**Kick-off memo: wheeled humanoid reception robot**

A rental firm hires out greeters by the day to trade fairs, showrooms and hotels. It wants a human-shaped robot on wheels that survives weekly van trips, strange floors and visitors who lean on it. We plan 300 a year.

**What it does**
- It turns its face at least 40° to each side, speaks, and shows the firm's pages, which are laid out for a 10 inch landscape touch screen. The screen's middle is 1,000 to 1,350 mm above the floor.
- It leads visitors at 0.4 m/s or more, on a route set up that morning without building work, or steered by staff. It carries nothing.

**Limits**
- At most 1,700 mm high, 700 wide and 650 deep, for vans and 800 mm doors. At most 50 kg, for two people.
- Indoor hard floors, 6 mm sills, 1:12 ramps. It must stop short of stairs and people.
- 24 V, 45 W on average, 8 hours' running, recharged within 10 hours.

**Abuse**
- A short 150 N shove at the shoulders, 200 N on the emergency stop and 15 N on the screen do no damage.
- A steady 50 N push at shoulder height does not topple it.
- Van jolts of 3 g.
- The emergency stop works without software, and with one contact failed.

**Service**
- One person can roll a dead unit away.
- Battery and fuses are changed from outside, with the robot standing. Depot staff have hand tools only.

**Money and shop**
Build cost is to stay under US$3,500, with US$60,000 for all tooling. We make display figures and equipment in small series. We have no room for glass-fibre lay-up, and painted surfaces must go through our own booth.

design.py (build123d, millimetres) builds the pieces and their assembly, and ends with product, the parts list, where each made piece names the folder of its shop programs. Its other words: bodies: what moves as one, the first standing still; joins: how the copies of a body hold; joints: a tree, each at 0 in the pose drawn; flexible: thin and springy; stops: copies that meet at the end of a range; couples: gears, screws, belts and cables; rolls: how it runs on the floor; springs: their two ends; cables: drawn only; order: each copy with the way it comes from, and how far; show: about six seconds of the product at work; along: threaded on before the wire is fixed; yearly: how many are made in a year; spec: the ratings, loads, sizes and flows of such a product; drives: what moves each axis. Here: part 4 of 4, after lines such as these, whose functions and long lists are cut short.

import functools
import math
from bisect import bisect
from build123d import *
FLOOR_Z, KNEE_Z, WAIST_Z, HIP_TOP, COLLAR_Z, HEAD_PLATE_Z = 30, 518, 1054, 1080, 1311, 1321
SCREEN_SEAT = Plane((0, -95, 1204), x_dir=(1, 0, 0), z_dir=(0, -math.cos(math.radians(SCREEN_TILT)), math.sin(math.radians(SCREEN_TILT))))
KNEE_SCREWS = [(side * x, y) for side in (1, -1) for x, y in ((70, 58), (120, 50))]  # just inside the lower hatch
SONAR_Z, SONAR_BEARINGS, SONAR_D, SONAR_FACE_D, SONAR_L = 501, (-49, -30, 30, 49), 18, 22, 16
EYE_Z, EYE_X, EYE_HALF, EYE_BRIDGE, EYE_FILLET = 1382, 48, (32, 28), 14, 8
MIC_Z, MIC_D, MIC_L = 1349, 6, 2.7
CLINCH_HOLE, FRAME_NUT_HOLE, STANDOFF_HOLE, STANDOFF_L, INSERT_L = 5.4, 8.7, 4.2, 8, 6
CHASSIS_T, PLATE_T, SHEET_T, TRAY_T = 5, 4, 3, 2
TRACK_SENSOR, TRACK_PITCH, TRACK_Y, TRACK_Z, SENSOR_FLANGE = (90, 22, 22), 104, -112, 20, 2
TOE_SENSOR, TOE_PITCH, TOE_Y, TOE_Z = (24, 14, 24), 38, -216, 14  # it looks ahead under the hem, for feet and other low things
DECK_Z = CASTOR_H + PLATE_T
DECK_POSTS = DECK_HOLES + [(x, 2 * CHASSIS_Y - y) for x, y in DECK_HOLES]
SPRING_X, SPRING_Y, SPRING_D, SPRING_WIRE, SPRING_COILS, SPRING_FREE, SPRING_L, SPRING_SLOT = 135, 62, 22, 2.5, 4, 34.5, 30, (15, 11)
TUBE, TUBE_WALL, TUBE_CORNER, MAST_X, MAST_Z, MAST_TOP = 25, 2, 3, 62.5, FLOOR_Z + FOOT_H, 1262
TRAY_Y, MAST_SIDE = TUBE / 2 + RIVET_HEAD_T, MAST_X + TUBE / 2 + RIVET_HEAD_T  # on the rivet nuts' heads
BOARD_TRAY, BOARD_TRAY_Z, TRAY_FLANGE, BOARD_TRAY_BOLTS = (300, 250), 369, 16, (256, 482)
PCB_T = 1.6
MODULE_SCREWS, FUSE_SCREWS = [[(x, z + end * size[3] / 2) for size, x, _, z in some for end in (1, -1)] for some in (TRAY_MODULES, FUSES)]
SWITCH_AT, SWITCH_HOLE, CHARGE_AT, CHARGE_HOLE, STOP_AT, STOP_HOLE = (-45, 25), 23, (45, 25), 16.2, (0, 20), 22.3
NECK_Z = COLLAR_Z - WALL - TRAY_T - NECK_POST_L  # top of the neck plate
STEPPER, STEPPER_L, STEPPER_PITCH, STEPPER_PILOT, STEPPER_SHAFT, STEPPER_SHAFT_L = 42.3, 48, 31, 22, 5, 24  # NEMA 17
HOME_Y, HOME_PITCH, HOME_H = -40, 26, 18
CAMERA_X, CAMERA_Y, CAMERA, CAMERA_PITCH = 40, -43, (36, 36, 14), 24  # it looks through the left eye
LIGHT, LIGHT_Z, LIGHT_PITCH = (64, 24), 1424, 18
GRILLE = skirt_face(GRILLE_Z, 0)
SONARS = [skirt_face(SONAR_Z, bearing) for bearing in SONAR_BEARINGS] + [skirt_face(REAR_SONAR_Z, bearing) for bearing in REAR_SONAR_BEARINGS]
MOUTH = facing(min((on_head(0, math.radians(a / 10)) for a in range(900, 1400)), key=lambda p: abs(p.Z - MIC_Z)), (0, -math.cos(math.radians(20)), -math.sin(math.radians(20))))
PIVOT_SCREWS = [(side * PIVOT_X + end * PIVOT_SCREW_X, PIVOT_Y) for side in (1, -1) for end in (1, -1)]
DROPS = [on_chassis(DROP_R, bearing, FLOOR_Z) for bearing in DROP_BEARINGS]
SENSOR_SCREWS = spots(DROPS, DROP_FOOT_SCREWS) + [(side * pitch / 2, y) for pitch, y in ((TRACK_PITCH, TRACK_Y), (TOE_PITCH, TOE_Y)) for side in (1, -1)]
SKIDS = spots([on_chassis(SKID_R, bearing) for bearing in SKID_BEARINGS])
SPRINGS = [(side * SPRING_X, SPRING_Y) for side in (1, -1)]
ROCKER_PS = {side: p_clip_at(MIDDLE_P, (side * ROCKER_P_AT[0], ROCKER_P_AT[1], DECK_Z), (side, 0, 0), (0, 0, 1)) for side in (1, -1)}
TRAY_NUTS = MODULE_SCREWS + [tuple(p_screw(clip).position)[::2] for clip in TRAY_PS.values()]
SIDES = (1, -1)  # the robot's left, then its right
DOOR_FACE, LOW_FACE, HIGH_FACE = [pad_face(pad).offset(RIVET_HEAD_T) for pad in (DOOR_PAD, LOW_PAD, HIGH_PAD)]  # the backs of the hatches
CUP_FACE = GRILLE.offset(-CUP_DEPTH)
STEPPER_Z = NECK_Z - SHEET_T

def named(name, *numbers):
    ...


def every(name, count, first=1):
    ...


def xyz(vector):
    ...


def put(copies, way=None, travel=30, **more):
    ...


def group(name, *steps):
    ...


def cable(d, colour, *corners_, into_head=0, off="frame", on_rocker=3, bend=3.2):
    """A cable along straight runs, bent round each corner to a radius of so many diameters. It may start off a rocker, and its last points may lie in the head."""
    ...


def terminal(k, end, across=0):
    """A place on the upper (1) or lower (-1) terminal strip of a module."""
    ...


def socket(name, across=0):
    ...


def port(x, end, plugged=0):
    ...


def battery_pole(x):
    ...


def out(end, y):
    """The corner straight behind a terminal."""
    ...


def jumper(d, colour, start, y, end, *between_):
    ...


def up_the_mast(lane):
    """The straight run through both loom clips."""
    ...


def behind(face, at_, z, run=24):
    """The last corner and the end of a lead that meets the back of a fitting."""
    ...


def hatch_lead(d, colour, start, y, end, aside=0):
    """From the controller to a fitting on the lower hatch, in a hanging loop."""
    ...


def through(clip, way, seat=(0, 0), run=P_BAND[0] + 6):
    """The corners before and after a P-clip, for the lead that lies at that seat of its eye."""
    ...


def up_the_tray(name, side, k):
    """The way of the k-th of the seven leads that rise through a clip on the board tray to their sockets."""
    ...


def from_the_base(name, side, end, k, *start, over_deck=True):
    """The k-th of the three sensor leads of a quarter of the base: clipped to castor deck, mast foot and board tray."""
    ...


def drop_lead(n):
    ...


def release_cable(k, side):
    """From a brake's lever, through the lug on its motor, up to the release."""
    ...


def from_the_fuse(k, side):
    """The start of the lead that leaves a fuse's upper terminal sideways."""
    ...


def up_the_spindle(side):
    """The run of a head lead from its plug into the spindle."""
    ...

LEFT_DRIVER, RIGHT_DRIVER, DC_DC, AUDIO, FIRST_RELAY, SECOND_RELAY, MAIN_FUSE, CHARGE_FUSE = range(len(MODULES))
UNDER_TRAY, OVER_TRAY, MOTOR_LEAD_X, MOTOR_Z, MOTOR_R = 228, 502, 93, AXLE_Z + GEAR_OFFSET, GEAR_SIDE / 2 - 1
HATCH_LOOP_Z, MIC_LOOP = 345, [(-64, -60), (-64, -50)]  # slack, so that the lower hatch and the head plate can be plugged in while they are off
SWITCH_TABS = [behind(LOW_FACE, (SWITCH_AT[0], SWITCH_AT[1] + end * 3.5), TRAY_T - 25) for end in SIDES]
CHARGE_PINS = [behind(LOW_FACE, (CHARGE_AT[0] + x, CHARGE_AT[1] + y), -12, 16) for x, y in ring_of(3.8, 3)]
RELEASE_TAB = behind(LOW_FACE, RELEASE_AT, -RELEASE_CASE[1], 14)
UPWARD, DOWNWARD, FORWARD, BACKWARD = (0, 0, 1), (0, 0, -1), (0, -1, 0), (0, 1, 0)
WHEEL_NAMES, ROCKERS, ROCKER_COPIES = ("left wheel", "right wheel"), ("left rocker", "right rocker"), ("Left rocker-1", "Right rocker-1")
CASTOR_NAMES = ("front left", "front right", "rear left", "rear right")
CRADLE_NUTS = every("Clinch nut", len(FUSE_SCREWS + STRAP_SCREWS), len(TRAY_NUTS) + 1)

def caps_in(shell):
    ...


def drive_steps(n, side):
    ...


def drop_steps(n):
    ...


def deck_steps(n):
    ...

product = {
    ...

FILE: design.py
    "springs": [{"copy": f"Wheel spring-{n}", "from": [name, [x, y, DECK_Z]], "to": ["frame", [x, y, DECK_Z + SPRING_L]]} for n, (name, (x, y)) in enumerate(zip(ROCKERS, SPRINGS), 1)],
    "couples": [{"follows": "neck motor", "drive": "head turn", "between": ["Motor pulley-1", "Spindle pulley-1"], "belt": "Belt-1"}],
    "rolls": {"along": FORWARD, "wheels": [*[[name, f"Tyre-{n}"] for n, name in enumerate(WHEEL_NAMES, 1)],
                                           *[[f"{name} castor", f"Castor wheel-{n}"] for n, name in enumerate(CASTOR_NAMES, 1)]]},
    # Wheels: 0.19 N m at 3.8 A, times 50, at 80%; peak at 6 A. Head: peak from 0.37 N m at the driver's 1 A, times 3, at 95%; less when running.
    "drives": [*[{"joint": name, "by": [f"Gearmotor-{n}", f"Gearmotor shaft-{n}"], "rated": 7.5, "peak": 11, "speed": 360, "brake": True} for n, name in enumerate(WHEEL_NAMES, 1)],
               {"joint": "head turn", "by": ["Stepper motor-1", "Stepper shaft-1"], "rated": 0.8, "peak": 1.0, "speed": 45}],
    # Rails
    #   24 V, 15 A: battery plug, 15 A fuse beside it, main switch. Feeds the relays' contacts, the converter and the controller.
    #   Charging, 2.5 A: socket, a diode on the controller that keeps the pins dead, 4 A fuse beside the battery's plug. The charger's plug bridges the third pin to 0 V.
    #   24 V motor rail, 13 A peak: behind both relays in series. Feeds both wheel drivers (3.8 A rated, 6 A peak each) and the neck driver on the controller (1 A).
    #   What the motors generate with the relays open, 2.5 A at most, returns to the battery through two diodes in series on the controller and the 4 A fuse: the rail stays under 31 V.
    #   12 V, 5 A: converter. Feeds computer and amplifier; the computer feeds screen, camera and ear lights.
    #   The controller has a 1 A fuse at its inlet, which also guards the stop circuit and the brakes, a 2 A fuse for the neck driver, and a 0.25 A fuse for the precharge resistor.
    #   5 V, 1 A and 3.3 V: on the controller. Feed its processor, the sensors and the home switch.
    # Drivers and inputs
    #   Each wheel motor: its driver, by a 7 mm phase cable. Its Hall sensors and encoder: the same driver, by a 4 mm cable; speed and odometer pulses pass by the signal cable.
    #   Each spring brake (0.17 A; 5 N m at the wheel): a controller output behind both stop contacts, by a 3 mm cable. It holds whenever it has no current,
    #   unless the release knob pulls its lever by a Bowden cable: a stopped, switched-off or flat robot is then rolled by hand.
    #   Neck stepper: the plug-in driver on the controller, by a 4 mm cable up the mast.
    #   Home switch, six ultrasonic sensors, eight drop sensors, track sensor and toe sensor: controller inputs, a cable each.
    #   Stop button: contact 1 feeds the first relay's coil and both brakes. Contact 2 feeds the second relay's coil, and holds on the transistors in the common return of coils
    #   and brakes and in the precharge branch. So either contact alone cuts all three motors and applies the brakes, without the processor. A plugged charger
    #   or the release knob's contact turns the same transistors off. The controller senses all of these, and must pull the coils in again:
    #   the first relay charges the rail through the resistor, then the second closes, and the rail's voltage shows a welded contact. There are no fans.
    #   Camera with microphone, ear lights, screen and amplifier: the computer. The two head leads twist in the hollow spindle, and their plugs pass through it.
    # Cables to motors, boards and sensors have several cores. Of their plugs only the battery's and the head's are drawn
    "cables": [
        jumper(4, "red", battery_pole(7), 173, terminal(MAIN_FUSE, -1)),
        cable(4, "red", *from_the_fuse(MAIN_FUSE, 1), (20, 72, 330), *SWITCH_TABS[0]),
        cable(4, "red", terminal(FIRST_RELAY, 1, -3), out(terminal(FIRST_RELAY, 1, -3), 74), (60, 74, 340), *SWITCH_TABS[1]),
        jumper(4, "red", terminal(FIRST_RELAY, 1, -8), 61, terminal(DC_DC, 1, 10)),
        jumper(4, "red", terminal(FIRST_RELAY, 1, 5), 55, terminal(SECOND_RELAY, -1, -2)),
        jumper(4, "red", terminal(SECOND_RELAY, -1, 8), 60, terminal(LEFT_DRIVER, 1, 22)),
        jumper(4, "red", terminal(LEFT_DRIVER, 1, 14), 82, terminal(RIGHT_DRIVER, 1, -22)),
        cable(4, "black", battery_pole(0), out(battery_pole(0), 182), (-96, 176, 160), (-96, 63, 250), out(terminal(DC_DC, 1, -10), 63), terminal(DC_DC, 1, -10)),
        jumper(4, "black", terminal(DC_DC, 1, -2), 67, terminal(LEFT_DRIVER, 1)),
        jumper(4, "black", terminal(DC_DC, 1, -18), 68, terminal(RIGHT_DRIVER, 1)),
        jumper(3, "black", terminal(DC_DC, -1, 24), 60, (MAST_X + 3, TRAY_Y + TRAY_T + 2, BOARD_TRAY_BOLTS[0])),  # ties the frame to 0 V
        jumper(2.5, "red", battery_pole(-7), 173, terminal(CHARGE_FUSE, -1)),
        cable(2.5, "red", *from_the_fuse(CHARGE_FUSE, -1), (-30, 92, 325), out(socket("charge", 8), 60), socket("charge", 8)),
        *[hatch_lead(2.5, colour, socket("charge", across), 50, pin) for colour, across, pin in zip(("red", "black", "blue"), (-8, -4, 0), CHARGE_PINS)],
        hatch_lead(3, "grey", socket("release"), 58, RELEASE_TAB, -10),
        *[release_cable(k, side) for k, side in enumerate(SIDES)],
        cable(3.5, "grey", terminal(SECOND_RELAY, -1, -8), out(terminal(SECOND_RELAY, -1, -8), 58), (60, 54, 430), out(socket("motor rail"), 44), socket("motor rail")),  # from both ends of its contact
        jumper(3.5, "grey", terminal(DC_DC, 1, 22), 57, socket("supply")),
        jumper(3, "grey", terminal(FIRST_RELAY, -1), 66, socket("coils", 4)),
        jumper(3, "grey", terminal(SECOND_RELAY, 1), 61, socket("coils", -2)),
        jumper(3.5, "grey", terminal(DC_DC, -1, -22), 74, terminal(AUDIO, -1, 10)),
        *[lead for k, (side, rocker) in enumerate(zip(SIDES, ROCKERS)) for x in [side * MOTOR_LEAD_X] for lead in (
            cable(7, "black", (x, MOTOR_R, MOTOR_Z), *through(ROCKER_PS[side], BACKWARD, run=33), out(terminal(k, -1, side * 6), 68), terminal(k, -1, side * 6), off=rocker, on_rocker=4),
            cable(4, "grey", (x + side * 3, 0, MOTOR_Z + MOTOR_R), (x + side * 3, 0, 165), (x, 60, 190), out(terminal(k, -1, -side * 18), 58), terminal(k, -1, -side * 18), off=rocker),
            cable(3, "grey", (x - side * 3, 0, MOTOR_Z + MOTOR_R), (x - side * 3, 0, 165), (x - side * 10, 44, 185), *up_the_tray(f"brake {k + 1}", side, 6), off=rocker),
            jumper(4, "grey", terminal(k, 1, -side * 22), 57, socket(f"driver {k + 1}")))],
        *[cable(3, "grey", *behind(face, (0, 0), -SONAR_L, 14)[::-1], (x, -10, OVER_TRAY), (x, y, OVER_TRAY), out(socket(f"sonar {n}"), y), socket(f"sonar {n}"))
          for n, (face, x, y) in enumerate(zip(SONARS, (-96, -88, 88, 96), (42, 47, 47, 42)), 1)],
        *[from_the_base(f"sonar {n}", side, 1, 2, *behind(SONARS[n - 1], (0, 0), -SONAR_L, 14)[::-1]) for n, side in ((5, -1), (6, 1))],
        *[drop_lead(n) for n in range(1, len(DROPS) + 1)],
        from_the_base("track", 1, -1, 2, (30, TRACK_Y, TRACK_Z + TRACK_SENSOR[2]), (30, TRACK_Y, DECK_Z), over_deck=False),
        from_the_base("toe", -1, -1, 2, (0, TOE_Y, TOE_Z + TOE_SENSOR[2]), (0, TOE_Y, DECK_Z + 16)),
        cable(3.5, "grey", terminal(AUDIO, -1, -16), out(terminal(AUDIO, -1, -16), 52), (-136, 52, UNDER_TRAY), (-136, -45, UNDER_TRAY),
              *[CUP_FACE.from_local_coords((x, 0, -29)) for x in (-62, -30)]),
        cable(4.5, "grey", socket("stop"), out(socket("stop"), 52), *up_the_mast(3), (30, 40, 1090), (90, 62, 1140), *behind(HIGH_FACE, (-5, STOP_AT[1]), TRAY_T - 47, 16)),
        jumper(4, "grey", socket("link"), 52, port(30, -1), *up_the_mast(2)),
        jumper(4, "grey", terminal(DC_DC, -1, -10), 57, port(-10, -1), (-10, 88, 330), (-10, 52, 450), *up_the_mast(-1)),
        jumper(3, "grey", terminal(AUDIO, 1), 44, port(-30, -1), (-72, 64, 440), (-26, 64, 460), *up_the_mast(-2)),
        cable(4, "grey", socket("stepper"), out(socket("stepper"), 52), *up_the_mast(-3), (-36, 50, 1090), (-16, 54, 1160), (-16, 54, STEPPER_Z - STEPPER_L)),
        cable(3, "grey", socket("home"), out(socket("home"), 44), *up_the_mast(1), (30, 0, 1100), (30, -60, 1250), (0, -60, NECK_Z + 9), (0, HOME_Y - 7, NECK_Z + 9)),
        cable(5, "black", port(30, 1), out(port(30, 1), 47), (30, 47, 1221), (30, -20, 1221), *behind(SCREEN_SEAT, (0, 0), 0, 36)),
        cable(3.5, "black", *up_the_spindle(1), (2, 0, EYE_Z), (CAMERA_X, -10, EYE_Z), (CAMERA_X, CAMERA_Y, EYE_Z), into_head=5),
        cable(3, "grey", *up_the_spindle(-1), (-2, 0, LIGHT_Z), (0, CAMERA_Y + STANDOFF_L + PCB_T + 7, LIGHT_Z), into_head=3),
        *[cable(1.2, colour, *behind(MOUTH, (0, side * 1.3), -1 - MIC_L, 12)[::-1], *[(*p, 1352 + side * 3) for p in MIC_LOOP],
                *[(CAMERA_X - side * 6, -50, z) for z in (1352 + side * 3, EYE_Z - CAMERA[1] / 2)], into_head=10)
          for side, colour in zip(SIDES, ("red", "black"))],
    ],
    # Service: the battery door reaches the battery, its plug and both fuses; the lower hatch the controller, the relays and the knee screws; the upper hatch the computer
    # and the head's plugs. Head (one lock screw) and chest (four screws) lift off for belt and screen. Wheels and castors come out from below.
    "order": [
        put("Chassis plate-1"), put(every("Anti-tip skid", len(SKIDS)), DOWNWARD), put(every("Skid screw", len(SKIDS)), DOWNWARD),
        *[step for n in range(1, len(DROPS) + 1) for step in drop_steps(n)],
        put([*every("Buffer", 2), "Track sensor-1", "Toe sensor-1"], UPWARD), put(every("Sensor screw", len(SENSOR_SCREWS)), UPWARD),
        *[step for n, side in enumerate(SIDES, 1) for step in drive_steps(n, side)],
        put(every("Deck post", len(DECK_POSTS)), UPWARD), put(every("Floor screw", len(DECK_POSTS + PIVOT_SCREWS)), DOWNWARD),
        put(every("Wheel spring", 2), UPWARD), put(every("Spring post", 2), UPWARD, 90), put(every("Spring post screw", 2), DOWNWARD),
        *deck_steps(1), *deck_steps(2), put(every("Deck screw", len(DECK_POSTS)), UPWARD),

        group("mast", put("Mast foot-1"), put(every("Mast tube", 2), UPWARD), put(every("Mast rung", 2), BACKWARD), put(named("Mast gusset", 1, 3), BACKWARD, 60), put(named("Mast gusset", 2, 4), FORWARD, 60),
              put("Battery tray-1", BACKWARD, 160), put(every("Frame nut", 4, 17), UPWARD, 10), put(CRADLE_NUTS, FORWARD, 10),
              put(every("Tray nut", 8) + every("Loom clip", 2), BACKWARD), put(named("Neck nut", 1, 2), (1, 0, 0)), put(named("Neck nut", 3, 4), (-1, 0, 0)),
              put(named("P-clip", 5, 6), FORWARD), put(named("Clip screw", 9, 10), FORWARD), put(named("P-clip", 7, 8), BACKWARD), put(named("Clip screw", 11, 12), BACKWARD)),
        put("@mast", UPWARD, 130), put(every("Foot screw", 4), DOWNWARD),
        put(["Fuse-1", "Charge fuse-1"], BACKWARD), put(every("Module screw", len(FUSE_SCREWS), len(MODULE_SCREWS) + 1), BACKWARD, 40),
        group("electrics", put("Board tray-1"), put(every("Clinch nut", len(TRAY_NUTS)) + every("Standoff", 6), FORWARD),
              put([*every("Wheel driver", 2), "Converter-1", "Amplifier-1", *every("Relay", 2), "Controller board-1", *every("Large P-clip", 2)], BACKWARD),
              put(every("Module screw", len(MODULE_SCREWS)) + every("Board screw", 6) + named("Clip screw", 15, 16), BACKWARD, 40)),
        put("@electrics", BACKWARD, 40), put(every("Tray bolt", 4), BACKWARD, 70),
        group("skirt", put("Skirt shell-1"), put(every("Hem insert", 6), DOWNWARD, 20), put(every("Hatch insert", 4), DOOR_FACE.z_dir, 20), put(every("Hatch insert", 4, 5), LOW_FACE.z_dir, 20),
              *caps_in("Skirt shell-1"), *[put(f"Ultrasonic sensor-{n}", face.z_dir) for n, face in enumerate(SONARS, 1)],
              group("speaker", put("Speaker cup-1"), put(every("Speaker insert", 4), -GRILLE.z_dir, 10), put("Speaker-1", -GRILLE.z_dir), put(every("Speaker screw", 4), -GRILLE.z_dir, 50)),
              put("@speaker", path=[xyz(GRILLE.z_dir * -40), [0, 0, -300]])),
        put("@skirt", UPWARD, MAST_TOP), put(every("Hem screw", 6), DOWNWARD),
        group("hips", put("Hip shell-1"), put(every("Knee insert", 6), DOWNWARD, 20), put(every("Knee pin", 2), DOWNWARD)),
        put("@hips", UPWARD, MAST_TOP - KNEE_Z + 10), *[put(f"Knee screw-{n}", path=[[0, 0, -85], [-x / 2, 0, 0], [0, 100, 0]]) for n, (x, _) in enumerate(KNEE_SCREWS, 1)],
        group("computer", put("Computer tray-1"), put(every("Standoff", 4, 7), FORWARD), put("Computer-1", BACKWARD), put(every("Board screw", 4, 7), BACKWARD)),
        put("@computer", BACKWARD), put(every("Tray bolt", 4, 5), BACKWARD, 60),
        group("neck", put("Neck spindle-1"), put("Circlip-2", UPWARD, 80), put(["Bearing outer ring-2", "Bearing inner ring-2"], DOWNWARD, 50), put("Bearing spacer-1", DOWNWARD, 50),
              put(["Bearing outer ring-1", "Bearing inner ring-1"], DOWNWARD), put("Circlip-1", DOWNWARD, 10), put("Bearing housing-1", DOWNWARD, 50),
              put("Neck plate-1", UPWARD, 130), put(every("Housing screw", 3), UPWARD, 80), put("Home switch-1", UPWARD), put(every("Home screw", 2), UPWARD),
              put("Spindle pulley-1", UPWARD, 70), put("Stop flag-1", UPWARD, 50), put("Circlip-3", UPWARD, 50),
              put("Set screw-1", BACKWARD, 90),  # with the pulley pushed up, so that the flag has no end play
              put("Small set screw-2", BACKWARD, 90),
              group("stepper", put(["Stepper motor-1", "Stepper shaft-1"]), put("Motor pulley-1", UPWARD), put("Small set screw-1", BACKWARD)),
              put("@stepper", DOWNWARD, 50), put(every("Stepper screw", 4), UPWARD), put("Belt-1", in_place="threaded"),
              put(every("Neck post", 4), UPWARD), put(every("Post screw", 4), DOWNWARD, 70)),
        put("@neck", UPWARD, 70), put(named("Neck bolt", 1, 2), (1, 0, 0), 50), put(named("Neck bolt", 3, 4), (-1, 0, 0), 50),
        group("chest", put("Chest shell-1"), put(every("Hatch insert", 4, 9), BACKWARD, 20), *caps_in("Chest shell-1"), put(["Left hose-1", "Right hose-1"], in_place="threaded"),
              put("Collar backing-1", DOWNWARD, 260),
              put(["Touch screen-1", "Screen panel-1"], SCREEN_SEAT.z_dir), put("Screen plate-1", path=[xyz(SCREEN_SEAT.z_dir * -80), [0, 0, -220]]), put(every("Screen screw", 4), -SCREEN_SEAT.z_dir, 230)),
        put("@chest", UPWARD, 620), put("Collar plate-1", UPWARD, 40), put(every("Collar screw", 4), UPWARD),
        group("head", put("Head shell-1"), put(every("Head insert", 4), DOWNWARD, 20), *caps_in("Head shell-1"), *[put(f"Ear ring-{n}", (side, 0, 0), 15) for n, side in enumerate(SIDES, 1)],
              put("Eye window-1", FORWARD), put("Microphone-1", MOUTH.z_dir, 10),
              group("head plate", put("Head plate-1"), put("Head hub-1", UPWARD), put(every("Head hub screw", 3), DOWNWARD),
                    group("camera", put("Camera bracket-1"), put(every("Standoff", 2, 11), FORWARD), put("Camera-1", FORWARD), put(every("Camera screw", 2), BACKWARD)),
                    put("@camera", UPWARD), put(every("Camera foot screw", 2), UPWARD, 120), put("Light board-1", BACKWARD), put(every("Board screw", 2, 11), BACKWARD)),
              put("@head plate", path=[[0, 36, -38], [0, 0, -130]]), put(every("Head screw", 4), DOWNWARD)),
        put("@head", UPWARD, 40), put("Lock screw-1", BACKWARD, 100), put(every("Head plug", 2), BACKWARD, 100),  # the leads go down the spindle before the head goes on
        put("Battery-1", BACKWARD, 330), group("strap", put("Battery strap-1"), put("Battery pad-1", FORWARD)), put("@strap", BACKWARD, 100),
        put(every("Strap screw", 2), BACKWARD, 100), put("Battery plug-1", BACKWARD, 100), put("Battery door-1", DOOR_FACE.z_dir), put(every("Hatch screw", 4), DOOR_FACE.z_dir),
        group("lower hatch", put("Lower hatch-1"), put(["Main switch-1", "Switch rocker-1"], LOW_FACE.z_dir), put(["Charge socket-1", "Brake release-1"], -LOW_FACE.z_dir),
              put(every("Socket nut", 2), LOW_FACE.z_dir), put("Release knob-1", LOW_FACE.z_dir)),
        put("@lower hatch", LOW_FACE.z_dir, 40), put(every("Hatch screw", 4, 5), LOW_FACE.z_dir),
        group("upper hatch", put("Upper hatch-1"), put(["Stop button-1", "Stop button head-1"], BACKWARD), put("Stop button nut-1", FORWARD), put("Stop button contacts-1", FORWARD)),
        put("@upper hatch", BACKWARD, 60), put(every("Hatch screw", 4, 9), BACKWARD),
    ],
    "show": [{"move": {"head turn": -40}, "seconds": 0.9}, {"move": {"roll": 450, "head turn": 0}, "seconds": 1.5}, {"light": True, "seconds": 0.5},
             {"move": {"head turn": 40}, "seconds": 0.9}, {"move": {"head turn": 0}, "seconds": 0.9}, {"move": {"roll": 0}, "seconds": 1.5}],
    "spec": {"grams": 37000,
             "size": [600, 555, 1500], "volts": 24, "watts": 45, "run_hours": 8,
             "loads": [{"on": "Chest shell-1", "newtons": 150, "way": FORWARD, "at": [0, 100, 1260]},  # a short shove, for strength; with its wheels blocked, a steady push of 62 to 78 N tips it over its skids
                       {"on": "Stop button head-1", "newtons": 200, "way": FORWARD}, {"on": "Touch screen-1", "newtons": 15, "way": BACKWARD}]},
}
